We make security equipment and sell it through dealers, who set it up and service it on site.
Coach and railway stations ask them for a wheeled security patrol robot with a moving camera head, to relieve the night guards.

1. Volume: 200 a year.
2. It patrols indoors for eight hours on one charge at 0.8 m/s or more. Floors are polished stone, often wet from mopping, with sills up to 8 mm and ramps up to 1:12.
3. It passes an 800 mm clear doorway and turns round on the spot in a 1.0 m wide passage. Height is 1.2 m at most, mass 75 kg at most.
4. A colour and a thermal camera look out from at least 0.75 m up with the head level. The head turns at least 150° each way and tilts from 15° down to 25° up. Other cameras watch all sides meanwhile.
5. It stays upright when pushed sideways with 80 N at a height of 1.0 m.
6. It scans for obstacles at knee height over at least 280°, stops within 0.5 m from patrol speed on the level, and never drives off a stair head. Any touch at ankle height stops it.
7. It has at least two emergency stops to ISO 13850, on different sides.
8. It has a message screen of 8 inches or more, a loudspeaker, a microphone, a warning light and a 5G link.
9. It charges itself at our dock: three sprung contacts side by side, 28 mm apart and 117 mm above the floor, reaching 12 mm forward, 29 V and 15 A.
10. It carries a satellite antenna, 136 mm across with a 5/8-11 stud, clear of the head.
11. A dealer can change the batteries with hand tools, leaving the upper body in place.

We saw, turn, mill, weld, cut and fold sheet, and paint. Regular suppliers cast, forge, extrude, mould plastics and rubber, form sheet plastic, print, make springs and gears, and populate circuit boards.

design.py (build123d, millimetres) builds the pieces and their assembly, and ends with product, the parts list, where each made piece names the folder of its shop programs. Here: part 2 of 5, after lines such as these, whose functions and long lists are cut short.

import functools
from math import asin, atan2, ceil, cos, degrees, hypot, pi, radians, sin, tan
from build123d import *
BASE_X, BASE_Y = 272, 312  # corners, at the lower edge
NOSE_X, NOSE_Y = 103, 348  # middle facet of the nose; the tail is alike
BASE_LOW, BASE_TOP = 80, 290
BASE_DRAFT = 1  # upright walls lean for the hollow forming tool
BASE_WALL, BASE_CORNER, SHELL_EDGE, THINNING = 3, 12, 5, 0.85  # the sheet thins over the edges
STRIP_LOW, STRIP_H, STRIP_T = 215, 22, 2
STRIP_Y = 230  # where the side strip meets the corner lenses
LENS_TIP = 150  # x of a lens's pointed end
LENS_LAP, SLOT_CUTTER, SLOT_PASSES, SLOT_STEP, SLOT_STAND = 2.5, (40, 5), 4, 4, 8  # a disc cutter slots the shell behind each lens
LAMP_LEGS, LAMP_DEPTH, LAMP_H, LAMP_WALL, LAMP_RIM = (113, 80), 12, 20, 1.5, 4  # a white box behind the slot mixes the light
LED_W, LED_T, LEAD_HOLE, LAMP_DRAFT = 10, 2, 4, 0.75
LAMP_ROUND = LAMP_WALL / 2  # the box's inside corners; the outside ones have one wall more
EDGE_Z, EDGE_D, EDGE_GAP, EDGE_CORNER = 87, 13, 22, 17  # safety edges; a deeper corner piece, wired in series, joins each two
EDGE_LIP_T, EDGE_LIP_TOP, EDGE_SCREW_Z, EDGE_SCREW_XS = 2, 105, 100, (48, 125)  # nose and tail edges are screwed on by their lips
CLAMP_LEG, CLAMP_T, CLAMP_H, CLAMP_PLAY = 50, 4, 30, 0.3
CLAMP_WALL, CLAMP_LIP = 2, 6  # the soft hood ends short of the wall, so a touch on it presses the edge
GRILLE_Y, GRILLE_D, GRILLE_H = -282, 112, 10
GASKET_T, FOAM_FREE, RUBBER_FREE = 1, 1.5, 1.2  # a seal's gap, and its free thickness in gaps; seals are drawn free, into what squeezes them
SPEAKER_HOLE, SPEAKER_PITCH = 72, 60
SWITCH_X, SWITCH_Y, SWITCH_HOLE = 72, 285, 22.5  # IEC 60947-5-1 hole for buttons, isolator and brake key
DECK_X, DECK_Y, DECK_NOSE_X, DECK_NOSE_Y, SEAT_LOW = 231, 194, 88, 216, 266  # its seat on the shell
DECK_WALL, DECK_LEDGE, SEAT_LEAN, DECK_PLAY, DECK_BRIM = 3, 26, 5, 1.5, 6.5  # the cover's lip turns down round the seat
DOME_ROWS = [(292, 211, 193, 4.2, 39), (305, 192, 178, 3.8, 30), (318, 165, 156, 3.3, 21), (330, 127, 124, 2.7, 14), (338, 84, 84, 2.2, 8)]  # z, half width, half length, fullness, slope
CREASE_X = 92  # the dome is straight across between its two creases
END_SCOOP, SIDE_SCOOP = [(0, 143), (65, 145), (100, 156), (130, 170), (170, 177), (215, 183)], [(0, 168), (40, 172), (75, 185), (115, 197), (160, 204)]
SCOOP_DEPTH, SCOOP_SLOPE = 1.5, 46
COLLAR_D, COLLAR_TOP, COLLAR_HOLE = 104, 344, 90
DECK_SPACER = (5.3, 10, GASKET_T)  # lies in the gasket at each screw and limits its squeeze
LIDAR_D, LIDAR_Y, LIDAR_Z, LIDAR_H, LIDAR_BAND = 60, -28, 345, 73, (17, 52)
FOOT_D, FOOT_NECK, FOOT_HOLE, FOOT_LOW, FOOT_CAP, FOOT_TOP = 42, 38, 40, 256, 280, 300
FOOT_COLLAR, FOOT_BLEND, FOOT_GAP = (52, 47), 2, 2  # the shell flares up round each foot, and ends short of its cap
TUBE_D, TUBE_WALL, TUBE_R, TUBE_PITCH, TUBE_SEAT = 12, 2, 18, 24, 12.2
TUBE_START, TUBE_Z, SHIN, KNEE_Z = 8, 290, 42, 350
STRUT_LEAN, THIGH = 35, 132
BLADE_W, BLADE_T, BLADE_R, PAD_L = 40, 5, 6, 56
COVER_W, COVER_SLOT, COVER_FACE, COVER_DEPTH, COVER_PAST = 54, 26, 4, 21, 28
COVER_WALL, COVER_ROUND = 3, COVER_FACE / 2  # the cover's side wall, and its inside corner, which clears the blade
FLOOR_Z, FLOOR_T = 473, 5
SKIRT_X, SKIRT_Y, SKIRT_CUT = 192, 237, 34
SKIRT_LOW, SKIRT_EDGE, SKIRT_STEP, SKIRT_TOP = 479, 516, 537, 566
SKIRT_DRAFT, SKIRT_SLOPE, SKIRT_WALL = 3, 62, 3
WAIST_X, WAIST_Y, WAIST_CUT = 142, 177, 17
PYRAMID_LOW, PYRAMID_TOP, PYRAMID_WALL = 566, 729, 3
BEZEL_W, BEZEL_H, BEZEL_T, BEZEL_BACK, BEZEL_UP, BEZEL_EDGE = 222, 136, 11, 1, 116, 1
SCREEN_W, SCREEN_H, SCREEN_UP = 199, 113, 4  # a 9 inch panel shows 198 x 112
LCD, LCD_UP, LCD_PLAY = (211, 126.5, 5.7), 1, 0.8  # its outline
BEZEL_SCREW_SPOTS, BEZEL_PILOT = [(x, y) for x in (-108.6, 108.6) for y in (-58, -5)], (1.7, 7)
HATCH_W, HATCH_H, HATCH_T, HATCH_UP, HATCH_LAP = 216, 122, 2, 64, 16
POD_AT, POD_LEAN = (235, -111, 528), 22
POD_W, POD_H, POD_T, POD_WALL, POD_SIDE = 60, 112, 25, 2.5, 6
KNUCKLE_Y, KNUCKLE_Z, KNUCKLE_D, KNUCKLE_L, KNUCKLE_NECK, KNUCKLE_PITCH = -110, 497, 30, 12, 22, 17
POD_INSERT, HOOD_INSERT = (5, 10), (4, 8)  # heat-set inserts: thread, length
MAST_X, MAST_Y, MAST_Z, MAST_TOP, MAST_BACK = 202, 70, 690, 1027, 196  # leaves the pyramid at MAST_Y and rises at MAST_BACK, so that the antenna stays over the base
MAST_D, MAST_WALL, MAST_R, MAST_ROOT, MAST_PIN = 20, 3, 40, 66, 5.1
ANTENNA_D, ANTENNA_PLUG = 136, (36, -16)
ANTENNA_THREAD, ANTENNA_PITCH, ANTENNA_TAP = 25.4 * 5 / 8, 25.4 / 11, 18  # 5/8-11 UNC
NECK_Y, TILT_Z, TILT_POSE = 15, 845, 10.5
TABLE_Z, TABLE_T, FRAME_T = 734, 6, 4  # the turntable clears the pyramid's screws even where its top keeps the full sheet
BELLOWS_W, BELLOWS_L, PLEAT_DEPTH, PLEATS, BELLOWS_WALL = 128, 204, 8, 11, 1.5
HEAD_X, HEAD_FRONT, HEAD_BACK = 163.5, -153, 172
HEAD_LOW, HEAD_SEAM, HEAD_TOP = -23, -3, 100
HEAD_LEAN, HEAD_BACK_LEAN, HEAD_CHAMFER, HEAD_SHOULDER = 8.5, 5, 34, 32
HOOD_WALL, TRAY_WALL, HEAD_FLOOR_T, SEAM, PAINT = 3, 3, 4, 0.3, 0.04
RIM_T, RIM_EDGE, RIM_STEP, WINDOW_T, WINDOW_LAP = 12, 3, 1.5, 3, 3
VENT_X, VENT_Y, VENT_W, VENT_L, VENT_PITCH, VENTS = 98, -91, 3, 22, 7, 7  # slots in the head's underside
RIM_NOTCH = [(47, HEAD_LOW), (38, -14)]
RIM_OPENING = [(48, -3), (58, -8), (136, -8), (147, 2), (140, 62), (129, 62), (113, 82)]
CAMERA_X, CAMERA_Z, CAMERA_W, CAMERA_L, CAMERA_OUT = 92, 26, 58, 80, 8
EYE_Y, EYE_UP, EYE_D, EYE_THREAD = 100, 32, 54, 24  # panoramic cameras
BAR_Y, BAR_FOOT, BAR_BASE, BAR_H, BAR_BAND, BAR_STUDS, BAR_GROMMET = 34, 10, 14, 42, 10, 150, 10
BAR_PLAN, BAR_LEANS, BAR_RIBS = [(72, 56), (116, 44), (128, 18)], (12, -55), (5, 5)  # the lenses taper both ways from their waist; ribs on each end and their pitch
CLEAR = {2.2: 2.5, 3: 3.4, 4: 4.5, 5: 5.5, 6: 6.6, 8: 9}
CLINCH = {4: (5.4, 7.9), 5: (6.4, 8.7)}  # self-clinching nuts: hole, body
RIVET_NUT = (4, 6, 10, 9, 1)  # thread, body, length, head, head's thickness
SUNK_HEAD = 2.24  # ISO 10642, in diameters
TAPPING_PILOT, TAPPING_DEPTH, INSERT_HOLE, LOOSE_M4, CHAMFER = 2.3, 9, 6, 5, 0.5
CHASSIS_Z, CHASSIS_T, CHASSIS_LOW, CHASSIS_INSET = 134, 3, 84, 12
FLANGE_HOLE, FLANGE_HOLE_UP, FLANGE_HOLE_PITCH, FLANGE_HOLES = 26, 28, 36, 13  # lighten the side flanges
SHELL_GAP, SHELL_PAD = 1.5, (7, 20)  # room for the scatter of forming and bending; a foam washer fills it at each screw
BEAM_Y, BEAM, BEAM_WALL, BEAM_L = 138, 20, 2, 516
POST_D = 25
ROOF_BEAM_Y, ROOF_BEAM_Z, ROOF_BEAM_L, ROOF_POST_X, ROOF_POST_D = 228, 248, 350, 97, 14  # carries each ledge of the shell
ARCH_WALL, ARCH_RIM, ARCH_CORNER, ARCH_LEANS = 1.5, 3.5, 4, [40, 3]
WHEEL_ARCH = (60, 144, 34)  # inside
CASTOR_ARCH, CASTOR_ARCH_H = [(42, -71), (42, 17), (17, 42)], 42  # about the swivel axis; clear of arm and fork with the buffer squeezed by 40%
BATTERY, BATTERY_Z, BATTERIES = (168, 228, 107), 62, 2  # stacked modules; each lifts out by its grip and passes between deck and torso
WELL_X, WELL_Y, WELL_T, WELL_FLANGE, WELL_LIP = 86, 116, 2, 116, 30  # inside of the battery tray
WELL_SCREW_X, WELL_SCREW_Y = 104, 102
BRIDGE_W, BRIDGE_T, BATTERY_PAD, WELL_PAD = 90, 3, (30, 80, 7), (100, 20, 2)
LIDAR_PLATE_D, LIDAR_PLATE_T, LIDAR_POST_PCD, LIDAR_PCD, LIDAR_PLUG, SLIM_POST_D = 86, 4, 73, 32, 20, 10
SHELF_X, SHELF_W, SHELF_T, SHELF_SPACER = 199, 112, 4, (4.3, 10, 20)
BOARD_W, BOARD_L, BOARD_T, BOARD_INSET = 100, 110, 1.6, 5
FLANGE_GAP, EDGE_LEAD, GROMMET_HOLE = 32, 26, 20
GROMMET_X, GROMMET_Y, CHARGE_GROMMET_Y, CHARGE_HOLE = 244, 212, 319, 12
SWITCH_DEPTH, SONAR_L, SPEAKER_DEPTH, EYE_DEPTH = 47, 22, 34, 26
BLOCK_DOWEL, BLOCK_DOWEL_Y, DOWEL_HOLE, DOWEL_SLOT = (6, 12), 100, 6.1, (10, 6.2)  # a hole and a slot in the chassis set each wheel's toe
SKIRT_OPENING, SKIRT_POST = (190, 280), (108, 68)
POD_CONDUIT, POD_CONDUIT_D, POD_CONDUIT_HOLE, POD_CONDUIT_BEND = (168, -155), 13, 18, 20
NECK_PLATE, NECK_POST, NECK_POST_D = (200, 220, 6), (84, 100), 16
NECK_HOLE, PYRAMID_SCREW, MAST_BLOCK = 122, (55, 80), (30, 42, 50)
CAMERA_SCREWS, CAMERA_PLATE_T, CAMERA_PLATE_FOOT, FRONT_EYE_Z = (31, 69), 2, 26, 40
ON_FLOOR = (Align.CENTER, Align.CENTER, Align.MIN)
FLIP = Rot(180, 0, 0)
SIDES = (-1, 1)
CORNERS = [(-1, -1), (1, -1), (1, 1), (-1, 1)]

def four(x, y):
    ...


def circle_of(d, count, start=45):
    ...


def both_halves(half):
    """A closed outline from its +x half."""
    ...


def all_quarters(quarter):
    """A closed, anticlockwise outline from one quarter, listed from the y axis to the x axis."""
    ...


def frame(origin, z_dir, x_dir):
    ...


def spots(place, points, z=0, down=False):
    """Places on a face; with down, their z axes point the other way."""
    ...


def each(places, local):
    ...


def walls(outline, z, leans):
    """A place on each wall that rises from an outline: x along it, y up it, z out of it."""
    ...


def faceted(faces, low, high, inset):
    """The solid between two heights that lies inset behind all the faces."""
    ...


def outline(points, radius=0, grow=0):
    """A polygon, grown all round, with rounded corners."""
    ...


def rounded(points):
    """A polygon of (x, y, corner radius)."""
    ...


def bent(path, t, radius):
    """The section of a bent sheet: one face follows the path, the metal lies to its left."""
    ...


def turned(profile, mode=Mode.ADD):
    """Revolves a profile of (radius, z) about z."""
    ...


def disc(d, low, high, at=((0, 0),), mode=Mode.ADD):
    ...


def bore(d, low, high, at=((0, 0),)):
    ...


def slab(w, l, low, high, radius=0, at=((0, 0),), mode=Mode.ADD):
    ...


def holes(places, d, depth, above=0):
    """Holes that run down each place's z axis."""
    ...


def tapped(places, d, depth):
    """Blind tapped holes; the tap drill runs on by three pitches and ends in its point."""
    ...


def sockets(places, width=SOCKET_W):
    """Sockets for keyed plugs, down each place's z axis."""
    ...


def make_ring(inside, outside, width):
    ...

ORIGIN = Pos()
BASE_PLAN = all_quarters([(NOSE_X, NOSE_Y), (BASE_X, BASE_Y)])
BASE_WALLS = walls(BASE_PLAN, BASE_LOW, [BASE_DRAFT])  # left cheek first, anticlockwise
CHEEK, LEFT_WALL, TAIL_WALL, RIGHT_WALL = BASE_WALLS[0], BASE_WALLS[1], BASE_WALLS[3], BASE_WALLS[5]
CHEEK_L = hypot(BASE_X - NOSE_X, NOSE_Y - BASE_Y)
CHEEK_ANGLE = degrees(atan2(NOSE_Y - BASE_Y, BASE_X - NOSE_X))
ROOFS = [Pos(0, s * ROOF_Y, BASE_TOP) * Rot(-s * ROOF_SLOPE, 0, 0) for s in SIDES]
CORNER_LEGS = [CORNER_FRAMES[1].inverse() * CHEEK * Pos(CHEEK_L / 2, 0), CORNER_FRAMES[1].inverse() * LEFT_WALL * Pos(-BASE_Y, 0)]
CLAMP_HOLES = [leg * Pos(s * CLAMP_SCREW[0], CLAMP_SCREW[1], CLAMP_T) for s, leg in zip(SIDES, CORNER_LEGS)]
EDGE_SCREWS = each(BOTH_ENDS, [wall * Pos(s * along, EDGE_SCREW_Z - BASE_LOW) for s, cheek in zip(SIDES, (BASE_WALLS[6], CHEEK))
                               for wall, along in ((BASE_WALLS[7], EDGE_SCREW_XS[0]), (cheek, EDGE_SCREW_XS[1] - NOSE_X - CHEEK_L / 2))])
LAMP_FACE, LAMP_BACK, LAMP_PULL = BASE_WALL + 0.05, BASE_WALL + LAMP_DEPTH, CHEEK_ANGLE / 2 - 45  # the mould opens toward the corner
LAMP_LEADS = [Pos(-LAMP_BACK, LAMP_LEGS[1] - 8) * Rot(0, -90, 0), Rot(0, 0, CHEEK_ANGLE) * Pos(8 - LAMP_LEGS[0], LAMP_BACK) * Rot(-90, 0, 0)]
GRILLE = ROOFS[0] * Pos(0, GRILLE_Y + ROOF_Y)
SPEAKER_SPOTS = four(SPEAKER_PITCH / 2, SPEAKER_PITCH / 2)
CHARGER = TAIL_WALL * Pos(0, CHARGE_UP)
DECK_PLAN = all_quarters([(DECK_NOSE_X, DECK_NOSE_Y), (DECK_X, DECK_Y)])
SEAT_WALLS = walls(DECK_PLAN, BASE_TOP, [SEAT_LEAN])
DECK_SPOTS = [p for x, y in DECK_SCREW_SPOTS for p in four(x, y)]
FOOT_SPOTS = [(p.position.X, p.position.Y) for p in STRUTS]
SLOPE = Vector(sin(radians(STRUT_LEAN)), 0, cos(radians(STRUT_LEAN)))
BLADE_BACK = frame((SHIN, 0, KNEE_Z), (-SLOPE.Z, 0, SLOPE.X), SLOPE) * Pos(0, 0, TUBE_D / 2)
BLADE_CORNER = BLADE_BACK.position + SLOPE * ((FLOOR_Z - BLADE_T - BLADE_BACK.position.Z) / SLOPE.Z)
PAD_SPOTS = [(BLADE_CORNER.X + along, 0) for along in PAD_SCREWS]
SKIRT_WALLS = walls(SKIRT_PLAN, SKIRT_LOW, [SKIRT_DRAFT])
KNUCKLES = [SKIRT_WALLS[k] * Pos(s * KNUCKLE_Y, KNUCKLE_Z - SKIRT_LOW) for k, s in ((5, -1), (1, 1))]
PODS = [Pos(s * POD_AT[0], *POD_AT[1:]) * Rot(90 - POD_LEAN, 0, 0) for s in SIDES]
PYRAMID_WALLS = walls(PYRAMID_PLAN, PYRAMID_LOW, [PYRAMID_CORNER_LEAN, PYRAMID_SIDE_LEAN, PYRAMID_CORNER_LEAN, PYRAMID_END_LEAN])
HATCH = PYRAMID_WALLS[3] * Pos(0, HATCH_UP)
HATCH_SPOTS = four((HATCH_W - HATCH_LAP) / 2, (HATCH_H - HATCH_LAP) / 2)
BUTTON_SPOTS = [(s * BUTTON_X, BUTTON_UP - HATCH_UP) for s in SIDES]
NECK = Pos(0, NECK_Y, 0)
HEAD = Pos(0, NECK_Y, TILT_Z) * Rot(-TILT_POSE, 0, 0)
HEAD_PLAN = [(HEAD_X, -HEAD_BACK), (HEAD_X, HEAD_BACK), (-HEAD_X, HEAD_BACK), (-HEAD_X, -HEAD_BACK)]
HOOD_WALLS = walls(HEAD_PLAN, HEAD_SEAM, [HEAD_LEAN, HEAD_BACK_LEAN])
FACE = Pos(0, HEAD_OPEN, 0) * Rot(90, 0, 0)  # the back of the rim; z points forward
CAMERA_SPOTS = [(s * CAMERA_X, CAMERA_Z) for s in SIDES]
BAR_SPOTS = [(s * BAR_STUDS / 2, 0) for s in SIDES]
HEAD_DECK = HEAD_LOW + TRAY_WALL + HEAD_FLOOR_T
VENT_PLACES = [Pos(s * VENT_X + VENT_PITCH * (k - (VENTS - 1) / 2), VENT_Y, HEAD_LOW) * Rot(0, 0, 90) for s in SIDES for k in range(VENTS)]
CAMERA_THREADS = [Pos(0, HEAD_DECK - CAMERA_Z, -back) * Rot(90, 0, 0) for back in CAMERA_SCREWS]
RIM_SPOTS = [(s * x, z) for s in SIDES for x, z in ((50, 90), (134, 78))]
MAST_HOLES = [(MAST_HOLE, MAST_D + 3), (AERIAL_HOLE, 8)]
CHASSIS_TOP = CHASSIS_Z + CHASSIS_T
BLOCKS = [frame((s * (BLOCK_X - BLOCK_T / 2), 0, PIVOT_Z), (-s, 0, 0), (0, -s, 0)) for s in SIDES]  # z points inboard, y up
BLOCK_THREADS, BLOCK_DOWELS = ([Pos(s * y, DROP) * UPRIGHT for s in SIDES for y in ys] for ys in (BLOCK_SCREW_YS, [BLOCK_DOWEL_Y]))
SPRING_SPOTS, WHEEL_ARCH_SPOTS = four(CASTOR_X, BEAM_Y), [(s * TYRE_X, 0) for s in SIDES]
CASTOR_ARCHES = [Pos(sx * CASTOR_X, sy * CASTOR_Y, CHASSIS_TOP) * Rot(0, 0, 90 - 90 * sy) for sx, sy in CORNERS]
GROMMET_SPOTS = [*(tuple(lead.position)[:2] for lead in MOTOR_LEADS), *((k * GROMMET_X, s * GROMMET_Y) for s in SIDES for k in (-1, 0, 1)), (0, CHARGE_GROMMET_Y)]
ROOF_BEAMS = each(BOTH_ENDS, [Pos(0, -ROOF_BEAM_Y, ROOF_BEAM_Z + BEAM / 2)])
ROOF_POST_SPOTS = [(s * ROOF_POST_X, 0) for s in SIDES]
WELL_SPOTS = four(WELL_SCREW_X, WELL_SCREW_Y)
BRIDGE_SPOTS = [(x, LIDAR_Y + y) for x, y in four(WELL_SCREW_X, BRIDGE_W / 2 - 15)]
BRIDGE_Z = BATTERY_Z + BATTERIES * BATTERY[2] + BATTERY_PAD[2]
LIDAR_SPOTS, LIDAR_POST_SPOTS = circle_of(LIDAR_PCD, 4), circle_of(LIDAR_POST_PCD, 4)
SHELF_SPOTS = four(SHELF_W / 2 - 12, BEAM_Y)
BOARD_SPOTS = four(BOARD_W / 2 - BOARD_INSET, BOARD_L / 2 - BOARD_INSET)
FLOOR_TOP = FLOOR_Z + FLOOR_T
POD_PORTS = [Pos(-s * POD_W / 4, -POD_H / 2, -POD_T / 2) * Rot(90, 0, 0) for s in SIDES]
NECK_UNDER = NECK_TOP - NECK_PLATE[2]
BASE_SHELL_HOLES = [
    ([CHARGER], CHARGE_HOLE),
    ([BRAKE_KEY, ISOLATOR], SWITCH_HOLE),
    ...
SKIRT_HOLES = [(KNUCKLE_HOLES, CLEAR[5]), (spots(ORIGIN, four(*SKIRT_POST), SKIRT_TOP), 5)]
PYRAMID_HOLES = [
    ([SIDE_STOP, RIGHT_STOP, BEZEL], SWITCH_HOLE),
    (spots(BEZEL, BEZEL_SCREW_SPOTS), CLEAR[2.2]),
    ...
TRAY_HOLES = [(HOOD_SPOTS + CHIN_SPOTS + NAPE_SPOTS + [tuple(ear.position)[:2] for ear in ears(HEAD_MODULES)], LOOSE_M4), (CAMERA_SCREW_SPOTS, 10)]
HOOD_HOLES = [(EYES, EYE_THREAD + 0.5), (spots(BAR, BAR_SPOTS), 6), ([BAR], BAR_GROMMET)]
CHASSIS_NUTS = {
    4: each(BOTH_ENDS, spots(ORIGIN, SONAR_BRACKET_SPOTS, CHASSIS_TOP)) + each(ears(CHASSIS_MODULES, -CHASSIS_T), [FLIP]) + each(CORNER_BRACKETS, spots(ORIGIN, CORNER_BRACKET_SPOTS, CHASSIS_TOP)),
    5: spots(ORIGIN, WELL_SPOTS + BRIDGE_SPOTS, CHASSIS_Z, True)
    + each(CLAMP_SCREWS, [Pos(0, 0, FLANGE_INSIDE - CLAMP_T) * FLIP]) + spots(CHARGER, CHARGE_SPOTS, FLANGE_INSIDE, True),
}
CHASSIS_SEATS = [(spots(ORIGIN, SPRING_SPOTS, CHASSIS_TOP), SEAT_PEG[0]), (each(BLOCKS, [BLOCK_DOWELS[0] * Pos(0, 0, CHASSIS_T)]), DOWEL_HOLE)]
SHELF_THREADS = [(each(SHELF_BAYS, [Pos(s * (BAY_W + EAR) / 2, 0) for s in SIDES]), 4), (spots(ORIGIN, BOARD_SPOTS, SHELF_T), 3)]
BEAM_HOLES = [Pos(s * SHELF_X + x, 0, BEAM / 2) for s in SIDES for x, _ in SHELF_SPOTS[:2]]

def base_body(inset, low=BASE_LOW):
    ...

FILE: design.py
def collared_base(inset, low=BASE_LOW):
    """The base with a level seat under the deck cover, and a collar round each strut's foot."""
    seat = softened(faceted(SEAT_WALLS, SEAT_LOW, BASE_TOP - inset, inset), SEAT_LOW, SHELL_EDGE - THINNING * inset)
    with BuildPart() as body:
        add(base_body(inset, low))
        add(seat)
        fillet([e for e in body.edges(Select.NEW) if e.center().Z < BASE_TOP - inset - 0.1 and abs(e.center().X) < DECK_X + 5], FOOT_BLEND + THINNING * inset)
        with Locations(*spots(ORIGIN, FOOT_SPOTS, FOOT_LOW)):
            Cone(FOOT_COLLAR[0] / 2 - inset, FOOT_COLLAR[1] / 2 - 0.9 * inset, FOOT_CAP - FOOT_GAP - inset - FOOT_LOW, align=ON_FLOOR)
        collars = body.edges().filter_by(lambda e: e.is_closed)
        fillet(collars.filter_by(GeomType.ELLIPSE), FOOT_BLEND + THINNING * inset)
        fillet(collars.filter_by(GeomType.CIRCLE), BASE_WALL + 0.5 - THINNING * inset)
    return body.part


def deck_opening():
    return outline(DECK_PLAN, 20, -DECK_LEDGE)


def lamp_slot(sx, sy):
    """The cutter's paths round a corner, behind its lens; each higher one starts further from the lens's pointed end."""
    corner = Vector(BASE_X + SLOT_STAND, BASE_Y + SLOT_STAND * tan(radians(45 - CHEEK_ANGLE / 2)))
    paths = []
    for up in (LENS_LAP + SLOT_STEP * k for k in range(SLOT_PASSES)):
        tip = LENS_TIP + up + SLOT_CUTTER[1] + SLOT_CUTTER[0] / 2 + 1
        points = [(tip, corner.Y + (corner.X - tip) * tan(radians(CHEEK_ANGLE))), (corner.X, corner.Y), (corner.X, STRIP_Y + SLOT_CUTTER[0] / 2)]
        with BuildLine() as path:
            FilletPolyline(*[(sx * x, sy * y, STRIP_LOW + up) for x, y in points], radius=BASE_CORNER + SLOT_STAND + 2)
        paths.append(path.wire())
    return paths


def make_base_shell():
    with BuildPart() as shell:
        add(collared_base(0))
        add(collared_base(BASE_WALL, BASE_LOW - 1), mode=Mode.SUBTRACT)
        extrude(Pos(0, 0, BASE_TOP) * deck_opening(), 10, both=True, mode=Mode.SUBTRACT)
        bore(FOOT_HOLE, FOOT_LOW, BASE_TOP, FOOT_SPOTS)
        bore(SPEAKER_HOLE, FOOT_LOW, BASE_TOP, [(0, GRILLE.position.Y)])
        for paths in zip(*[lamp_slot(*corner) for corner in CORNERS]):
            extrude([Face(path.offset_2d(SLOT_CUTTER[0] / 2)) for path in paths], SLOT_CUTTER[1], dir=(0, 0, 1), mode=Mode.SUBTRACT)
        for places, d in BASE_SHELL_HOLES:
            holes(places, d, BASE_WALL + 2, 1)
    return shell.part


def dome(inset):
    """The crown of the deck cover: two flanks, lofted through rounded sections, and a straight band between them."""
    sections = []
    for z, half_x, half_y, full, slope in DOME_ROWS:
        back, down = inset * sin(radians(slope)), inset * cos(radians(slope))
        reach = lambda x, y: (abs(x) ** full + abs(y) ** full) ** (-1 / full)
        points = [Vector((half_x - back) * x * reach(x, y), (half_y - back) * y * reach(x, y), z - down) for x, y in circle_of(2, 24, 0)]
        sections.append(Wire([Edge.make_spline(points, periodic=True, parameters=list(range(25)))]))
    with BuildPart() as crown:
        add(Solid.make_loft(sections))
        split(bisect_by=Plane.YZ.offset(-CREASE_X), keep=Keep.BOTTOM)
        band = crown.faces().sort_by(Axis.X)[-1]
        mirror(about=Plane.YZ)
        extrude(band, 2 * CREASE_X, dir=(1, 0, 0))
    return crown.part


def scoop(edge, inset):
    """What lies beyond a scoop's slanted edge, toward +y."""
    slope = radians(SCOOP_SLOPE)
    with BuildPart() as beyond:
        with BuildSketch(Plane.XY.offset(BASE_TOP - inset / cos(slope))):
            with BuildLine():
                line = Spline(*[(-x, y) for x, y in edge[:0:-1]], *edge)
                Polyline(line @ 1, (edge[-1][0], DECK_X), (-edge[-1][0], DECK_X), line @ 0)
            make_face()
        extrude(amount=LIDAR_H, dir=(0, -cos(slope), sin(slope)))
    return beyond.part


@functools.cache
def deck_body(inset):
    out = DECK_WALL - inset
    low, top = SEAT_LOW, BASE_TOP + out
    scoops = [Rot(0, 0, 90 * k) * scoop(SIDE_SCOOP if k % 2 else END_SCOOP, inset) for k in range(4)]
    with BuildPart() as collar, Locations((0, LIDAR_Y, BASE_TOP)):
        Cone(COLLAR_D / 2 + 8 - inset, COLLAR_D / 2 - 0.85 * inset, COLLAR_TOP - inset - BASE_TOP, align=ON_FLOOR)
    with BuildPart() as body:
        add(dome(inset))
        add(scoops, mode=Mode.SUBTRACT)
        add(dome(inset + SCOOP_DEPTH))
        add(softened(collar.part, BASE_TOP, out + 1))
        add(softened(faceted(SEAT_WALLS, low, top, -DECK_PLAY - out), low, out + 1.5))
        add(faceted(walls(four(BASE_X, BASE_X), low, [0]) + ROOFS, low, top, -out))  # the brim follows the shell's roof
    return body.part


def deck_outline():
    return outline(DECK_PLAN, 6, DECK_BRIM)


def make_deck_cover():
    with BuildPart() as cover:
        extrude(Pos(0, 0, BASE_TOP) * deck_outline(), LIDAR_H, both=True)
        add(deck_body(0), mode=Mode.INTERSECT)
        add(deck_body(DECK_WALL), mode=Mode.SUBTRACT)
        bore(COLLAR_HOLE, BASE_TOP, LIDAR_Z, [(0, LIDAR_Y)])
        bore(LOOSE_M4, BASE_TOP, BASE_TOP + DECK_WALL, DECK_SPOTS)
    return cover.part


def make_deck_gasket():
    with BuildPart() as gasket:
        extrude(outline(DECK_PLAN, 6, -3), FOAM_FREE * GASKET_T)
        extrude(outline(DECK_PLAN, 6, -23), FOAM_FREE * GASKET_T, mode=Mode.SUBTRACT)
        bore(DECK_SPACER[1], 0, FOAM_FREE * GASKET_T, DECK_SPOTS)
    return gasket.part


def make_corner_lens(side=1):
    """An opal lens that wraps a corner of the base; the other hand is its mirror image."""
    with BuildPart() as lens:
        extrude(Plane.XZ.offset(STRIP_Y) * outline([(LENS_TIP, STRIP_LOW), (BASE_Y, STRIP_LOW), (BASE_Y, STRIP_LOW + STRIP_H), (LENS_TIP + STRIP_H, STRIP_LOW + STRIP_H)]), NOSE_Y - STRIP_Y)
        add(base_body(-STRIP_T), mode=Mode.INTERSECT)
        add(base_body(0), mode=Mode.SUBTRACT)
        if side < 0:
            mirror(about=Plane.YZ, mode=Mode.REPLACE)
    return lens.part


def make_left_lens():
    return make_corner_lens(1)


def make_right_lens():
    return make_corner_lens(-1)


def corner_plan(inset):
    """The plan of the base about its front left corner."""
    return Pos(-BASE_X, BASE_Y) * outline(BASE_PLAN, BASE_CORNER - 2, -inset)


def corner_band(near, far, height, grow=0, draft=0):
    """A band that runs round a corner behind its lens, from near to far inside the shell's outer face."""
    with BuildPart() as band:
        with BuildSketch():
            add(corner_plan(near))
            add(corner_plan(far), mode=Mode.SUBTRACT)
            with Locations((-LAMP_LEGS[0] - grow, LAMP_LEGS[1] + grow)):
                Rectangle(BASE_X, BASE_X, align=(Align.MIN, Align.MAX), mode=Mode.INTERSECT)
        extrude(amount=height / 2 + grow, both=True)
        for s in SIDES if draft else ():
            split(bisect_by=Plane(Rot(0, 0, LAMP_PULL) * Rot(90 - 90 * s, -draft, 0)).offset(height / 2 + grow), keep=Keep.BOTTOM)
    return band.part


def light_room(grow=0):
    with BuildPart() as room:
        add(corner_band(-grow, LAMP_BACK + grow, LAMP_H, grow, LAMP_DRAFT))
        fillet(room.edges(), LAMP_ROUND + grow)
    return room.part


def light_box_rim():
    return corner_band(LAMP_FACE, LAMP_FACE + LAMP_WALL, LAMP_H, LAMP_WALL + LAMP_RIM)


def light_box_moulding():
    with BuildPart() as box:
        add(light_room(LAMP_WALL))
        extrude(corner_plan(LAMP_FACE + LAMP_WALL / 2), LAMP_H, both=True, mode=Mode.INTERSECT)
        add(light_box_rim())
        fillet(box.edges(Select.NEW), LAMP_ROUND)
        add(light_room(), mode=Mode.SUBTRACT)
        fillet(box.edges(Select.NEW), LAMP_ROUND + LAMP_WALL)
    return box.part


def make_light_box():
    """Holds the LED strip 13 behind the lens; its rim, bonded on with sealant, bridges and shuts the slot."""
    with BuildPart() as box:
        add(light_box_moulding())
        holes(LAMP_LEADS, LEAD_HOLE, 0, LAMP_WALL)
    return box.part


def make_corner_lamp():
    return corner_band(LAMP_BACK - LED_T, LAMP_BACK, LED_W + 2, -1)


def make_side_strip():
    """A blue trim strip between the corner lenses; it has no lamp."""
    with BuildPart() as strip:
        slab(2 * STRIP_Y - 1, STRIP_H - 2, 0, STRIP_T)
    return strip.part


def edge_outline(depth=EDGE_D):
    """The D section of a safety edge: x out of the wall, y up it."""
    with BuildSketch() as section:
        with Locations((depth - EDGE_D / 2, 0)):
            Circle(EDGE_D / 2)
        Rectangle(depth - EDGE_D / 2, EDGE_D, align=(Align.MIN, Align.CENTER))
    return Pos(0, EDGE_Z - BASE_LOW) * section.sketch


def edge_section():
    return Rot(0, -90, 0) * edge_outline()


def make_side_edge():
    with BuildPart() as edge:
        extrude(edge_section(), BASE_Y - EDGE_GAP, both=True)
    return edge.part


def make_end_edge():
    mitre = Plane((NOSE_X, -NOSE_Y, 0), z_dir=(cos(radians(CHEEK_ANGLE / 2)), sin(radians(CHEEK_ANGLE / 2)), 0))
    lip = Rot(0, -90, 0) * Pos(EDGE_LIP_T / 2, (EDGE_Z + EDGE_LIP_TOP) / 2 - BASE_LOW) * outline(four(EDGE_LIP_T / 2, (EDGE_LIP_TOP - EDGE_Z) / 2))
    with BuildPart() as middle:
        for section in (edge_section(), lip):
            extrude(BASE_WALLS[7] * section, BASE_X, dir=(1, 0, 0))
        split(bisect_by=mitre, keep=Keep.BOTTOM)
    with BuildPart() as edge:
        for section, short in ((edge_section(), EDGE_GAP), (lip, CLAMP_LEG + 1)):
            extrude(CHEEK * Pos(CHEEK_L / 2 - short, 0) * section, CHEEK_L)
        split(bisect_by=mitre, keep=Keep.TOP)
        add(middle.part)
        mirror(about=Plane.YZ)
        holes(EDGE_SCREWS[:4], CLEAR[4], 1, EDGE_LIP_T + 1)
    return edge.part


def round_the_corner(section, length=CLAMP_LEG):
    """Sweeps a section, drawn with x out of the wall and y up it, round a corner of the base."""
    ends = [leg * Pos(s * length, 0) for s, leg in zip(SIDES, CORNER_LEGS)]
    with BuildPart() as body:
        with BuildLine() as path:
            FilletPolyline(ends[0].position, (0, 0, 0), ends[1].position, radius=BASE_CORNER - 2)
        sweep(ends[0] * Rot(0, -90, 0) * section, path.line)
    return body.part


def make_corner_edge():
    return round_the_corner(edge_outline(EDGE_CORNER), EDGE_GAP - 0.2)


def clamp_bead(grow):
    """The outline round a safety edge, from the free lip to the wall, with draft for the mould."""
    z, r, out = EDGE_Z - BASE_LOW, EDGE_D / 2 + grow, EDGE_D + grow
    return [(CLAMP_LIP, z - r - 0.2, 0), (out, z - r + 0.2, r - 0.3), (out, z + r - 0.2, r - 0.3), (0, z + r + 0.9, 0)]


def clamp_moulding():
    *bead, (_, shoulder, _) = clamp_bead(CLAMP_PLAY + CLAMP_WALL)
    with BuildPart() as moulding:
        add(round_the_corner(rounded([*bead, (CLAMP_T, shoulder, 1), (CLAMP_T, CLAMP_H - 0.15, 1), (0, CLAMP_H, 0), *clamp_bead(CLAMP_PLAY)[::-1]])))
        add(round_the_corner(Pos(CLAMP_T + 1.5 + EDGE_D, 0) * outline(four(EDGE_D, CLAMP_H)), EDGE_GAP + 0.5), mode=Mode.SUBTRACT)
    return moulding.part


def make_bumper_clamp():
    """A soft saddle over the ends of two safety edges, open over the corner piece; its screws hold the shell on the chassis."""
    with BuildPart() as clamp:
        add(clamp_moulding())
        holes(CLAMP_HOLES, CLEAR[5], CLAMP_T + 1, 0.5)
    return clamp.part


def make_speaker_grille():
    pitch = 7
    mesh = [(pitch * (i + j % 2 / 2), pitch * j * sin(pi / 3)) for i in range(-8, 8) for j in range(-9, 10)]
    mesh = [p for p in mesh if 16 < hypot(*p) < GRILLE_D / 2 - 6 and all(hypot(p[0] - x, p[1] - y) > 7.5 for x, y in SPEAKER_SPOTS)]
    with BuildPart() as grille:
        disc(GRILLE_D, 0, GRILLE_H)
        chamfer(grille.edges().sort_by(Axis.Z)[-1], 1)
        bore(GRILLE_D - 6, 0, GRILLE_H - 2.5)
        disc(10, -GASKET_T, GRILLE_H, SPEAKER_SPOTS)
        disc(24, GRILLE_H, GRILLE_H + 2)
        bore(12, GRILLE_H, GRILLE_H + 2)
        bore(3.5, -GASKET_T, GRILLE_H, mesh + SPEAKER_SPOTS)
        bore(6.5, GRILLE_H - 3, GRILLE_H, SPEAKER_SPOTS)
        holes([Pos(0, -GRILLE_D / 2, 3.5) * Rot(90, 0, 0)], 4, 4)  # drain
    return grille.part


def make_lidar():
    low, high = LIDAR_BAND
    with BuildPart() as lidar:
        disc(LIDAR_D, 0, LIDAR_H)
        fillet(lidar.edges().sort_by(Axis.Z)[-1], 5)
        bore(LIDAR_D, low, high)
        disc(LIDAR_D - 6, low, high)
        bore(3, 0, 7, LIDAR_SPOTS)
        sockets([FLIP])
    return lidar.part


# ---- Struts
FOOT_PROFILE = [(4.5, FOOT_LOW), (POST_D / 2, FOOT_LOW), (FOOT_NECK / 2, FOOT_CAP - 10), (FOOT_NECK / 2, FOOT_CAP), (FOOT_D / 2, FOOT_CAP),
                (FOOT_D / 2, FOOT_TOP - 1.5), (FOOT_D / 2 - 1.5, FOOT_TOP), (7, FOOT_TOP), (7, FOOT_TOP - 8), (4.5, FOOT_TOP - 8)]
TUBES = [Pos(TUBE_START, s * TUBE_PITCH / 2, TUBE_Z) for s in SIDES]


def make_strut_foot():
    with BuildPart() as foot:
        turned(FOOT_PROFILE)
        holes([p * Rot(0, -90, 0) for p in TUBES], TUBE_SEAT, FOOT_D)
    return foot.part


def bent_tube(points, d, wall, radius):
    """A tube that starts along x and bends in the xz plane, or out of it where its points have a third number, toward -y."""
    with BuildPart() as tube:
        with BuildLine(Plane.XZ) as path:
            FilletPolyline(*points, radius=radius)
        with BuildSketch(Plane.YZ):
            Circle(d / 2)
            Circle(d / 2 - wall, mode=Mode.SUBTRACT)
        sweep(path=path.line)
    return tube.part


def strut_tube_path():
    x, z = SHIN - TUBE_START, KNEE_Z - TUBE_Z
    return [(0, 0), (x, 0), (x, z), (x + THIGH * SLOPE.X, z + THIGH * SLOPE.Z)]


def make_strut_tube():
    return bent_tube(strut_tube_path(), TUBE_D, TUBE_WALL, TUBE_R)


def make_strut_blade():
    start, corner = BLADE_BACK.position - SLOPE * (COVER_PAST - 10), BLADE_CORNER
    with BuildPart() as blade:
        extrude(Plane.XZ * bent([(start.X, start.Z), (corner.X, corner.Z), (corner.X + PAD_L, corner.Z)], BLADE_T, BLADE_R), BLADE_W / 2, both=True)
        short = blade.edges().filter_by(GeomType.LINE).filter_by(lambda e: abs(e.length - BLADE_T) < 0.01).sort_by(Axis.X)
        fillet(short[:2], BLADE_W / 2 - 3)
        fillet(blade.edges().filter_by(Axis.Z).group_by(Axis.X)[-1], 6)
        bore(5, corner.Z, FLOOR_Z, PAD_SPOTS)
    return blade.part


COVER_END = Plane((BLADE_BACK * Pos(0, 0, BLADE_T)).inverse() * Pos(0, 0, FLOOR_Z - 0.5))


def cover_slot(width, start, end):
    """A round-ended bar about the cover's middle, with draft from the height start to the height end."""
    with BuildPart() as bar:
        with BuildSketch(Plane.XY.offset(start)), Locations(((COVER_W - width) / 2 - COVER_PAST, 0)):
            SlotOverall(2 * THIGH, width, align=(Align.MIN, Align.CENTER))
        extrude(amount=end - start, taper=1)
    return bar.part


def cover_hollow():
    back = COVER_FACE - COVER_DEPTH
    with BuildPart() as shins:  # way for the tubes' shins
        slab(2 * COVER_PAST, TUBE_PITCH + TUBE_D + 2, back, back + 2.8, 0, [(-COVER_PAST / 2, 0)])
        fillet(shins.edges().filter_by(Axis.X).group_by(Axis.Z)[-1], COVER_WALL / 2)
    with BuildPart() as hollow:
        add(cover_slot(COVER_W - 2 * COVER_WALL, back, 0))
        fillet(hollow.edges().group_by(Axis.Z)[-1], COVER_ROUND)
        add(shins.part)
    return hollow.part


def make_strut_cover():
    """The slotted blue cover; z = 0 lies on the blade and x runs up the strut."""
    with BuildPart() as cover:
        add(cover_slot(COVER_W, COVER_FACE - COVER_DEPTH, COVER_FACE))
        fillet(cover.edges().group_by(Axis.Z)[-1], COVER_FACE)
        add([cover_slot(COVER_SLOT, COVER_FACE, 0), cover_hollow()], mode=Mode.SUBTRACT)
        split(bisect_by=COVER_END, keep=Keep.BOTTOM)
    return cover.part


# ---- Skin of the torso
def softened(body, low, radius):
    """A faceted body with all edges rounded but those of its open side."""
    with BuildPart() as soft:
        add(body)
        fillet([e for e in soft.edges() if abs(e.center().Z - low) > 0.01], radius)
    return soft.part


@functools.cache
def skirt_body(inset, low=SKIRT_LOW):
    slopes = [wall * Pos(0, SKIRT_EDGE - SKIRT_LOW) * Rot(SKIRT_DRAFT - SKIRT_SLOPE, 0, 0) for wall in SKIRT_WALLS]
    waist = walls(all_quarters([(WAIST_X - WAIST_CUT, WAIST_Y), (WAIST_X, WAIST_Y - WAIST_CUT)]), SKIRT_STEP, [SKIRT_DRAFT])
    with BuildPart() as body:
        add(softened(faceted(SKIRT_WALLS + slopes, low, SKIRT_STEP - inset, inset), low, SHELL_EDGE - inset))
        add(softened(faceted(waist, SKIRT_EDGE, SKIRT_TOP - inset, inset), SKIRT_EDGE, SHELL_EDGE - inset))
    return body.part


def skirt_opening():
    return outline(four(SKIRT_OPENING[0] / 2, SKIRT_OPENING[1] / 2), 10)


def make_skirt():
    with BuildPart() as skirt:
        add(skirt_body(0))
        add(skirt_body(SKIRT_WALL, SKIRT_LOW - 1), mode=Mode.SUBTRACT)
        extrude(Pos(0, 0, SKIRT_TOP) * skirt_opening(), -SKIRT_WALL, mode=Mode.SUBTRACT)
        for places, d in SKIRT_HOLES:
            holes(places, d, SKIRT_WALL + 1, 1)
    return skirt.part


@functools.cache
def pyramid_body(inset, low=PYRAMID_LOW):
    return softened(faceted(PYRAMID_WALLS, low, PYRAMID_TOP - inset, inset), low, SHELL_EDGE + 1 - inset)


def hatch_opening():
    """Room for a forearm; it runs out at the pyramid's lower edge."""
    return outline(both_halves([(HATCH_W / 2 - HATCH_LAP, y) for y in (-HATCH_UP - HATCH_LAP, (HATCH_H - HATCH_LAP) / 2)]), 8)

def make_pyramid():
    with BuildPart() as shell:
        add(pyramid_body(0))
        add(pyramid_body(PYRAMID_WALL, PYRAMID_LOW - 1), mode=Mode.SUBTRACT)
        bore(NECK_HOLE, MAST_Z, PYRAMID_TOP, [(0, NECK_Y)])
        extrude(HATCH * hatch_opening(), 2 * PYRAMID_WALL, both=True, mode=Mode.SUBTRACT)
        for place, d in MAST_HOLES:
            holes([place], d, MAST_D, MAST_D)
        for places, d in PYRAMID_HOLES:
            holes(places, d, PYRAMID_WALL + 1, 1)
    return shell.part


def make_hatch():
    with BuildPart() as hatch:
        with BuildSketch():
            RectangleRounded(HATCH_W, HATCH_H, 8)
            with GridLocations(10, 46, 8, 2):  # air outlet
                SlotOverall(40, 4, rotation=90, mode=Mode.SUBTRACT)
        extrude(amount=HATCH_T)
        bore(5, 0, HATCH_T, HATCH_SPOTS)
        bore(SWITCH_HOLE, 0, HATCH_T, BUTTON_SPOTS)
    return hatch.part


def bezel_outline():
    return outline(four(BEZEL_W / 2, BEZEL_H / 2), 4)


def screen_opening(grow=0):
    return Pos(0, SCREEN_UP) * outline(four(SCREEN_W / 2, SCREEN_H / 2), 2.5, grow)


def panel_pocket():
    """Its round corners clear the panel's square ones."""
    return Pos(0, LCD_UP) * outline(four(LCD[0] / 2, LCD[1] / 2), 2.5, LCD_PLAY)


def make_bezel():
    with BuildPart() as bezel:
        extrude(bezel_outline(), BEZEL_T)
        fillet(bezel.edges().group_by(Axis.Z)[-1], BEZEL_EDGE)
        extrude(screen_opening(), BEZEL_T, mode=Mode.SUBTRACT)
        extrude(panel_pocket(), GASKET_T + LCD[2], mode=Mode.SUBTRACT)
        bore(BEZEL_PILOT[0], 0, BEZEL_PILOT[1], BEZEL_SCREW_SPOTS)
    return bezel.part


def make_bezel_back():
    """Shuts the panel's pocket where the bezel stands out past the pyramid."""
    with BuildPart() as back:
        extrude(bezel_outline(), BEZEL_BACK)
        bore(SWITCH_HOLE + 4, 0, BEZEL_BACK)
        bore(CLEAR[2.2], 0, BEZEL_BACK, BEZEL_SCREW_SPOTS)
    return back.part


def make_display():
    with BuildPart() as display:
        slab(*LCD[:2], 0, LCD[2] - PAINT, 0, [(0, LCD_UP)])
        extrude(screen_opening(-0.3), BEZEL_T - GASKET_T - 1.5)
        sockets([FLIP])
    return display.part


def make_pod(side):
    """The ribbed case of a 5G panel antenna, with the knuckle that holds it off the skirt."""
    knuckle = PODS[1].inverse() * KNUCKLES[1]
    with BuildPart() as pod:
        slab(POD_W, POD_H, -POD_T, 0, 5)
        fillet(pod.edges().group_by(Axis.Z)[-1], 2)
        slab(2, 3, -POD_T + 4, 0, 0, [(s * POD_W / 2, 8 * k) for s in SIDES for k in range(-6, 7)], Mode.SUBTRACT)
        with Locations(knuckle):
            Cylinder(KNUCKLE_NECK / 2, POD_AT[0] - SKIRT_X - POD_W / 2 + 5, align=ON_FLOOR)
            Cylinder(KNUCKLE_D / 2, KNUCKLE_L, align=ON_FLOOR)
        add(knuckle * Pos(0, 0, KNUCKLE_L / 2) * make_ring(KNUCKLE_D - 1.6, KNUCKLE_D + 1, 1.5), mode=Mode.SUBTRACT)
        slab(POD_W - 2 * POD_SIDE, POD_H - 2 * POD_WALL, -POD_T, -POD_WALL, 3, mode=Mode.SUBTRACT)
        holes(spots(knuckle, [(s * KNUCKLE_PITCH / 2, 0) for s in SIDES], down=True), POD_INSERT[0] + 1, POD_INSERT[1] + 0.5)
        holes(POD_PORTS[1:], POD_CONDUIT_D + 0.1, POD_WALL)
        if side < 0:
            mirror(about=Plane.YZ, mode=Mode.REPLACE)
    return pod.part


def make_left_pod():
    return make_pod(1)


def make_right_pod():
    return make_pod(-1)


def make_panel_antenna():
    with BuildPart() as panel:
        slab(POD_W - 2 * POD_SIDE - 0.6, POD_H - 2 * POD_WALL - 0.6, -POD_T + 1, -POD_WALL, 3)
    return panel.part


MAST_REACH, MAST_SHIFT = MAST_X - MAST_ROOT, MAST_BACK - MAST_Y
MAST_PATH = [(0, 0, 0), (MAST_REACH, 0, 0), (MAST_REACH, 0, -MAST_SHIFT), (MAST_REACH, MAST_TOP - MAST_Z, -MAST_SHIFT)]  # out, rearward and up


def make_mast():
    x, z, _ = MAST_PATH[-1]
    with BuildPart() as mast:
        add(bent_tube(MAST_PATH, MAST_D, MAST_WALL, MAST_R))
        bore(MAST_PIN, -MAST_D, MAST_D, [(MAST_BLOCK[0] / 2, 0)])
        bore(ANTENNA_THREAD, z - ANTENNA_TAP, z, [(x, MAST_SHIFT)])  # 5/8-11 UNC, the survey antenna thread
    return mast.part


def make_satellite_antenna():
    r = ANTENNA_D / 2
    with BuildPart() as antenna:
        with BuildSketch(Plane.XZ):
            with BuildLine():
                Polyline((0, 50), (0, -14), (ANTENNA_THREAD / 2, -14), (ANTENNA_THREAD / 2, 0), (26, 0), (46, 23), (r - 2, 26), (r, 28), (r, 33), (r - 6, 35))
                TangentArc((0, 50), (r - 6, 35), tangent=(1, 0))
            make_face()
        revolve(axis=Axis.Z)
        disc(11, -10, 20, [ANTENNA_PLUG])
    return antenna.part


# ---- Skin of the neck and head
def make_bellows():
    """Rectangular pleats that fan out from the turntable to the underside of the head."""
    low, high = Vector(0, 0, TABLE_Z + TABLE_T + FRAME_T), (NECK.inverse() * HEAD * Pos(0, 0, HEAD_LOW + TRAY_WALL - FRAME_T)).position

    def pleats(inset):
        folds = []
        for k in range(2 * PLEATS + 1):
            share, back = k / (2 * PLEATS), inset + PLEAT_DEPTH * (1 - k % 2)
            place = Pos(low + (high - low) * share) * Rot(-TILT_POSE * share, 0, 0)
            folds.append(place * Wire.make_polygon([(x, y, 0) for x, y in four(BELLOWS_W / 2 - back, BELLOWS_L / 2 - back)]))
        return Solid.make_loft(folds, ruled=True)

    with BuildPart() as bellows:
        add(pleats(0))
        add(pleats(BELLOWS_WALL), mode=Mode.SUBTRACT)
    return bellows.part


@functools.cache
def hood_body(inset, low=HEAD_SEAM):
    with BuildPart() as body:
        add(faceted(HOOD_WALLS, low, HEAD_TOP - inset, inset))
        fillet(body.edges().filter_by(Axis.Y).group_by(Axis.Z)[-1], HEAD_SHOULDER - inset)
        fillet([e for e in body.edges() if abs(e.center().Y) > 100 and e.center().Z > low + 1], 8 - inset)
    return body.part


def make_head_hood():
    with BuildPart() as hood:
        add(hood_body(0))
        add(hood_body(HOOD_WALL, HEAD_SEAM - 1), mode=Mode.SUBTRACT)
        split(bisect_by=Plane(FACE).offset(-SEAM), keep=Keep.BOTTOM)
        for places, d in HOOD_HOLES:
            holes(places, d, HOOD_WALL + 1, 1)
    return hood.part


@functools.cache
def tray_body(inset, high=HEAD_SEAM - SEAM):
    return softened(faceted(walls(HEAD_PLAN, HEAD_SEAM, [-HEAD_CHAMFER]), HEAD_LOW + inset, high, inset), high, SHELL_EDGE + 1 - inset)


def tray_opening():
    return outline(four(BELLOWS_W / 2, BELLOWS_L / 2), 5, 2)


def make_head_tray():
    with BuildPart() as tray:
        add(tray_body(0))
        add(tray_body(TRAY_WALL, HEAD_SEAM + 1), mode=Mode.SUBTRACT)
        split(bisect_by=Plane(FACE).offset(-SEAM), keep=Keep.BOTTOM)
        extrude(tray_opening(), HEAD_LOW, mode=Mode.SUBTRACT)
        with BuildSketch(*VENT_PLACES):
            SlotOverall(VENT_L, VENT_W)
        extrude(amount=TRAY_WALL, mode=Mode.SUBTRACT)
        for points, d in TRAY_HOLES:
            bore(d, HEAD_LOW, HEAD_SEAM, points)
    return tray.part


def face_outline():
    """The section of the head, seen from the front."""
    top, bottom = HEAD_X - (HEAD_TOP - HEAD_SEAM) * tan(radians(HEAD_LEAN)), HEAD_X - (HEAD_SEAM - HEAD_LOW) * tan(radians(HEAD_CHAMFER))
    half = [(*RIM_NOTCH[1], 6), (*RIM_NOTCH[0], 4), (bottom, HEAD_LOW, 6), (HEAD_X, HEAD_SEAM, 6), (top, HEAD_TOP, HEAD_SHOULDER)]
    return rounded([*half, *[(-x, y, r) for x, y, r in reversed(half)]])


def face_opening(grow=0):
    return outline(both_halves(RIM_OPENING), 4, grow)


def make_face_rim():
    with BuildPart() as rim:
        extrude(face_outline(), RIM_T)
        fillet(rim.edges().group_by(Axis.Z)[-1], RIM_EDGE)
        extrude(face_opening(), RIM_T, mode=Mode.SUBTRACT)
        extrude(face_opening(WINDOW_LAP), WINDOW_T, mode=Mode.SUBTRACT)
        extrude(Pos(0, 0, RIM_T) * face_opening(WINDOW_LAP), -RIM_STEP, mode=Mode.SUBTRACT)
        bore(TAPPING_PILOT, 0, TAPPING_DEPTH, RIM_SPOTS)
    return rim.part


def make_face_window():
    with BuildPart() as window:
        extrude(face_opening(WINDOW_LAP - 0.4), WINDOW_T)
        slab(CAMERA_W + 2, CAMERA_W + 2, 0, WINDOW_T, 9, CAMERA_SPOTS, Mode.SUBTRACT)
    return window.part


def make_camera_hood():
    with BuildPart() as hood:
        slab(CAMERA_W + 18, CAMERA_W + 12, 0, 17, 12)
        slab(CAMERA_W + 13, CAMERA_W + 7, 2, 17, 10, mode=Mode.SUBTRACT)
        slab(CAMERA_W + 2, CAMERA_W + 2, 0, 2, 9, mode=Mode.SUBTRACT)
        split(bisect_by=Plane.XZ.offset(-8), keep=Keep.BOTTOM)
        fillet(hood.edges().filter_by(Axis.X).group_by(Axis.Z)[-1].group_by(Axis.Y)[0], 10)
    return hood.part


def make_camera(lens_d):
    """A box camera on two feet; z = 0 is the back of the face window."""
    foot = CAMERA_Z - HEAD_DECK
    with BuildPart() as camera:
        slab(CAMERA_W, CAMERA_W, -CAMERA_L, CAMERA_OUT, 8)
        for back in CAMERA_SCREWS:
            slab(30, foot, -back - 4.5, -back + 4.5, 0, [(0, -foot / 2)])
        disc(lens_d + 6, CAMERA_OUT, CAMERA_OUT + 2)
        bore(lens_d, CAMERA_OUT - 2, CAMERA_OUT + 2)
        holes(CAMERA_THREADS, 4, 8)
        sockets([Pos(0, 0, -CAMERA_L) * FLIP])
    return camera.part


def make_lens(d):
    with BuildPart() as lens:
        with BuildSketch(Plane.XZ):
            with BuildLine():
                Polyline((0, 3.5), (0, 0), (d / 2, 0), (d / 2, 1.5))
                TangentArc((0, 3.5), (d / 2, 1.5), tangent=(1, 0))
            make_face()
        revolve(axis=Axis.Z)
    return lens.part


def make_panoramic_camera():
    """A flush camera: its flange lies on z = 0, its threaded barrel passes the wall."""
    with BuildPart() as camera:
        turned([(0, -EYE_DEPTH), (EYE_THREAD / 2, -EYE_DEPTH), (EYE_THREAD / 2, 0), (EYE_D / 2, 0), (EYE_D / 2, 1), (EYE_D / 2 - 3, 3), (11, 3), (11, 1), (0, 1)])
        bore(12, 1, 3, [(EYE_D / 2 - 7, 8)])  # light sensor
        sockets([Pos(0, 0, -EYE_DEPTH) * FLIP])
    return camera.part


def bar_body(inset, low=BAR_FOOT):
    waist = BAR_FOOT + BAR_BASE
    upper, lower = (walls(all_quarters(BAR_PLAN), waist, [lean]) for lean in BAR_LEANS)
    with BuildPart() as body:
        add(softened(faceted(upper, low, waist + BAR_H - inset, inset), low, 6 - inset))
        add(faceted(lower, low, waist + BAR_H, inset), mode=Mode.INTERSECT)
    return body.part


def make_light_bar():
    """The light bar's base, with its feet, middle band and LED reflectors."""
    waist = BAR_FOOT + BAR_BASE
    with BuildPart() as sole:
        add(bar_body(2))
        split(bisect_by=Plane.XY.offset(BAR_FOOT + 3), keep=Keep.BOTTOM)
    with BuildPart() as bar:
        slab(BAR_BAND, 200, BAR_FOOT, waist + BAR_H + 1)
        add(bar_body(0), mode=Mode.INTERSECT)
        add(sole.part)
        disc(36, GASKET_T, BAR_FOOT, BAR_SPOTS)
        slab(170, 50, BAR_FOOT, waist + 32)
        with Locations(*[Pos(x, s * 25, waist + 18) * Rot(-s * 90, 0, 0) for s in SIDES for x in (-62, -26, 26, 62)]):
            Cone(7, 15, 16, align=ON_FLOOR)
        bore(5, 0, GASKET_T + 10, BAR_SPOTS)
    return bar.part


def make_light_bar_lens():
    end = frame((BAR_PLAN[-1][0], 0, BAR_FOOT + BAR_BASE), (1, 0, 0), (0, 1, 0)) * Rot(-BAR_LEANS[0], 0, 0)
    with BuildPart() as lens:
        add(bar_body(0))
        with Locations(end * Pos(0, BAR_H / 2 - 1)), GridLocations(BAR_RIBS[1], 0, BAR_RIBS[0], 1):
            Box(BAR_RIBS[1] / 2, BAR_H - 12, 2)
        add(bar_body(2, BAR_FOOT - 1), mode=Mode.SUBTRACT)
        split(bisect_by=Plane.YZ.offset(BAR_BAND / 2))
    return lens.part


# ---- Chassis
def castor_cutout(grow=0):
    return outline(both_halves(CASTOR_ARCH), ARCH_CORNER + 2, grow)


def chassis_outline():
    return outline(BASE_PLAN, 3, -CHASSIS_INSET)


def make_chassis():
    """A plate with a flange behind each wall of the shell."""
    low, top = (-BASE_WALL - SHELL_GAP - (z - BASE_LOW) * tan(radians(BASE_DRAFT)) for z in (CHASSIS_LOW, CHASSIS_TOP))
    flange = bent([(low, CHASSIS_LOW), (top, CHASSIS_TOP), (top - 15, CHASSIS_TOP)], CHASSIS_T, CHASSIS_T)
    with BuildPart() as chassis:
        extrude(Pos(0, 0, CHASSIS_Z) * chassis_outline(), CHASSIS_T)
        for a, b in zip(map(Vector, BASE_PLAN), map(Vector, BASE_PLAN[1:] + BASE_PLAN[:1])):
            extrude(frame((a + b) / 2, a - b, (b - a).cross(Vector(0, 0, 1))) * flange, (b - a).length / 2 - FLANGE_GAP, both=True)
        slab(2 * (WELL_X + 2 * WELL_T) + 1, 2 * (WELL_Y + 2 * WELL_T), CHASSIS_Z, CHASSIS_TOP, 3, mode=Mode.SUBTRACT)
        slab(*WHEEL_ARCH[:2], CHASSIS_Z, CHASSIS_TOP, ARCH_CORNER + 2, WHEEL_ARCH_SPOTS, Mode.SUBTRACT)
        extrude([arch * castor_cutout().face() for arch in CASTOR_ARCHES], -CHASSIS_T, mode=Mode.SUBTRACT)
        bore(GROMMET_HOLE, CHASSIS_Z, CHASSIS_TOP, GROMMET_SPOTS)
        bore(CLEAR[8], CHASSIS_Z, CHASSIS_TOP, FOOT_SPOTS)
        bore(CLEAR[6], CHASSIS_Z, CHASSIS_TOP, four(ROOF_POST_X, ROOF_BEAM_Y))
        holes(each(BLOCKS, BLOCK_THREADS), CLEAR[8], 0, CHASSIS_T)
        holes(each([LEFT_WALL, RIGHT_WALL], [Pos(FLANGE_HOLE_PITCH * (k - FLANGE_HOLES // 2), FLANGE_HOLE_UP) for k in range(FLANGE_HOLES)]), FLANGE_HOLE, 10)
        holes([CHARGER], CHARGE_HOLE + 4, 10)  # the shell's smaller hole keeps the cables off this edge
        holes(EDGE_SCREWS, 13, 10)
        with BuildSketch(*each(BLOCKS, BLOCK_DOWELS[1:])):
            SlotOverall(*DOWEL_SLOT)
        extrude(amount=CHASSIS_T, mode=Mode.SUBTRACT)
        for places, d in CHASSIS_SEATS:
            holes(places, d, CHASSIS_T)
        for d, places in CHASSIS_NUTS.items():
            holes(places, CLINCH[d][0], CHASSIS_T + 1, 1)
    return chassis.part


def square_tube(size, length):
    with BuildPart() as tube:
        with BuildSketch(Plane.YZ):
            RectangleRounded(size, size, BEAM_WALL + 1)
            offset(amount=-BEAM_WALL, mode=Mode.SUBTRACT)
        extrude(amount=length / 2, both=True)
    return tube.part


def make_cross_member():
    with BuildPart() as beam:
        add(square_tube(BEAM, BEAM_L))
        holes(BEAM_HOLES, RIVET_NUT[1], BEAM_WALL)
    return beam.part


def post_profile(d, length):
    return [(0, 0), (d / 2 - CHAMFER, 0), (d / 2, CHAMFER), (d / 2, length - CHAMFER), (d / 2 - CHAMFER, length), (0, length)]


CORNER_POST_SIZE, NECK_POST_SIZE = (POST_D, FOOT_LOW - CHASSIS_TOP, 8, 20), (NECK_POST_D, NECK_UNDER - FLOOR_TOP, 6, 16)


def make_post(d, length, thread, depth):
    with BuildPart() as post:
        turned(post_profile(d, length))
        tapped([FLIP, Pos(0, 0, length)], thread, depth)
    return post.part


def make_corner_post():
    return make_post(*CORNER_POST_SIZE)


ROOF_POST_SIZE = (ROOF_POST_D, ROOF_BEAM_Z - CHASSIS_TOP, 6, 16)
ROOF_BEAM_HOLES = [(spots(ORIGIN, ROOF_POST_SPOTS, BEAM / 2), 11), (spots(ORIGIN, ROOF_POST_SPOTS, -BEAM / 2, True), CLEAR[6])]


def make_roof_post():
    return make_post(*ROOF_POST_SIZE)


def make_roof_beam():
    with BuildPart() as beam:
        add(square_tube(BEAM, ROOF_BEAM_L))
        for places, d in ROOF_BEAM_HOLES:
            holes(places, d, BEAM_WALL)
    return beam.part


def make_roof_pad():
    with BuildPart() as pad:
        slab(ROOF_BEAM_L, BEAM - 6, BEAM / 2, BEAM)
        split(bisect_by=Plane(ROOF_BEAMS[0].inverse() * ROOFS[0]).offset(-BASE_WALL), keep=Keep.BOTTOM)
    return pad.part


WHEEL_ARCH_WALLS = walls(four(WHEEL_ARCH[0] / 2, WHEEL_ARCH[1] / 2), 0, ARCH_LEANS)
CASTOR_ARCH_WALLS = walls(both_halves(CASTOR_ARCH), 0, ARCH_LEANS[1:])


def arch_body(sides, height, grow, low=0):
    return softened(faceted(sides, low, height + grow, -grow), low, ARCH_CORNER + grow)


def make_arch(rim, sides, height):
    """Shuts a wheel off from the electronics; its rim is bonded to the chassis with sealant."""
    with BuildPart() as arch:
        extrude(rim, ARCH_WALL)
        add(arch_body(sides, height, ARCH_WALL))
        add(arch_body(sides, height, 0, -1), mode=Mode.SUBTRACT)
    return arch.part


def make_wheel_arch():
    return make_arch(outline(four(WHEEL_ARCH[0] / 2, WHEEL_ARCH[1] / 2), 0, ARCH_RIM), WHEEL_ARCH_WALLS, WHEEL_ARCH[2])


def make_castor_arch():
    return make_arch(castor_cutout(ARCH_RIM), CASTOR_ARCH_WALLS, CASTOR_ARCH_H)


def make_battery_tray():
    top = CHASSIS_TOP + WELL_T
    hat = both_halves([(WELL_X, BATTERY_Z), (WELL_X, top), (WELL_FLANGE, top)][::-1])
    lips = both_halves([(WELL_Y, BATTERY_Z + WELL_LIP), (WELL_Y, BATTERY_Z)])
    with BuildPart() as tray:
        extrude(Plane.XZ * bent(hat, WELL_T, WELL_T), WELL_Y - 4, both=True)
        extrude(Plane.YZ * bent(lips, WELL_T, WELL_T), WELL_X - 8, both=True)
        bore(6, CHASSIS_TOP, top, WELL_SPOTS + BRIDGE_SPOTS)
    return tray.part


def make_battery_bridge():
    """Holds the battery down and carries the lidar."""
    foot = CHASSIS_TOP + WELL_T
    with BuildPart() as bridge:
        extrude(Plane.XZ * bent(both_halves([(-WELL_SCREW_X - 10, foot), (-WELL_X, foot), (-WELL_X, BRIDGE_Z)]), BRIDGE_T, BRIDGE_T), BRIDGE_W / 2, both=True)
        with BuildSketch(Plane.YZ), Locations((0, (foot + BRIDGE_Z) / 2)):
            RectangleRounded(BRIDGE_W - 40, BRIDGE_Z - foot - 44, 15)
        extrude(amount=WELL_FLANGE, both=True, mode=Mode.SUBTRACT)
        bore(6, foot, foot + BRIDGE_T, [(x, y - LIDAR_Y) for x, y in BRIDGE_SPOTS])
        bore(CLINCH[4][0], BRIDGE_Z, BRIDGE_Z + BRIDGE_T, LIDAR_POST_SPOTS)
    return bridge.part


LIDAR_POST_L = LIDAR_Z - LIDAR_PLATE_T - BRIDGE_Z - BRIDGE_T


def make_lidar_post():
    """A standoff that unscrews from above; the bridge then passes under the torso."""
    with BuildPart() as post:
        hexagon(8, 0, LIDAR_POST_L)
        disc(4, -8, 0)
        bore(4, LIDAR_POST_L - 10, LIDAR_POST_L)
    return post.part


def make_lidar_plate():
    """Lies flush in the collar and comes off with the lidar; the deck cover then slides out between the struts."""
    with BuildPart() as plate:
        disc(LIDAR_PLATE_D, -LIDAR_PLATE_T, 0)
        bore(LIDAR_PLUG, -LIDAR_PLATE_T, 0)
        bore(CLEAR[3], -LIDAR_PLATE_T, 0, LIDAR_SPOTS)
        with Locations(*LIDAR_POST_SPOTS):
            CounterSinkHole(CLEAR[4] / 2, SUNK_HEAD * 2, counter_sink_angle=90)  # ISO 10642 M4
    return plate.part


def make_shelf():
    with BuildPart() as shelf:
        slab(SHELF_W, 2 * BEAM_Y + BEAM, 0, SHELF_T, 5)
        slab(BOARD_W - 26, BOARD_L - 20, 0, SHELF_T, 10, mode=Mode.SUBTRACT)  # air under the board
        bore(5.5, 0, SHELF_T, SHELF_SPOTS)
        for places, d in SHELF_THREADS:
            holes(places, d, SHELF_T)
    return shelf.part


def make_board():
    with BuildPart() as board:
        slab(BOARD_W, BOARD_L, 0, BOARD_T)
        bore(3.2, 0, BOARD_T, BOARD_SPOTS)
    return board.part


def make_power_board():
    return make_board()


def make_controller_board():
    return make_board()
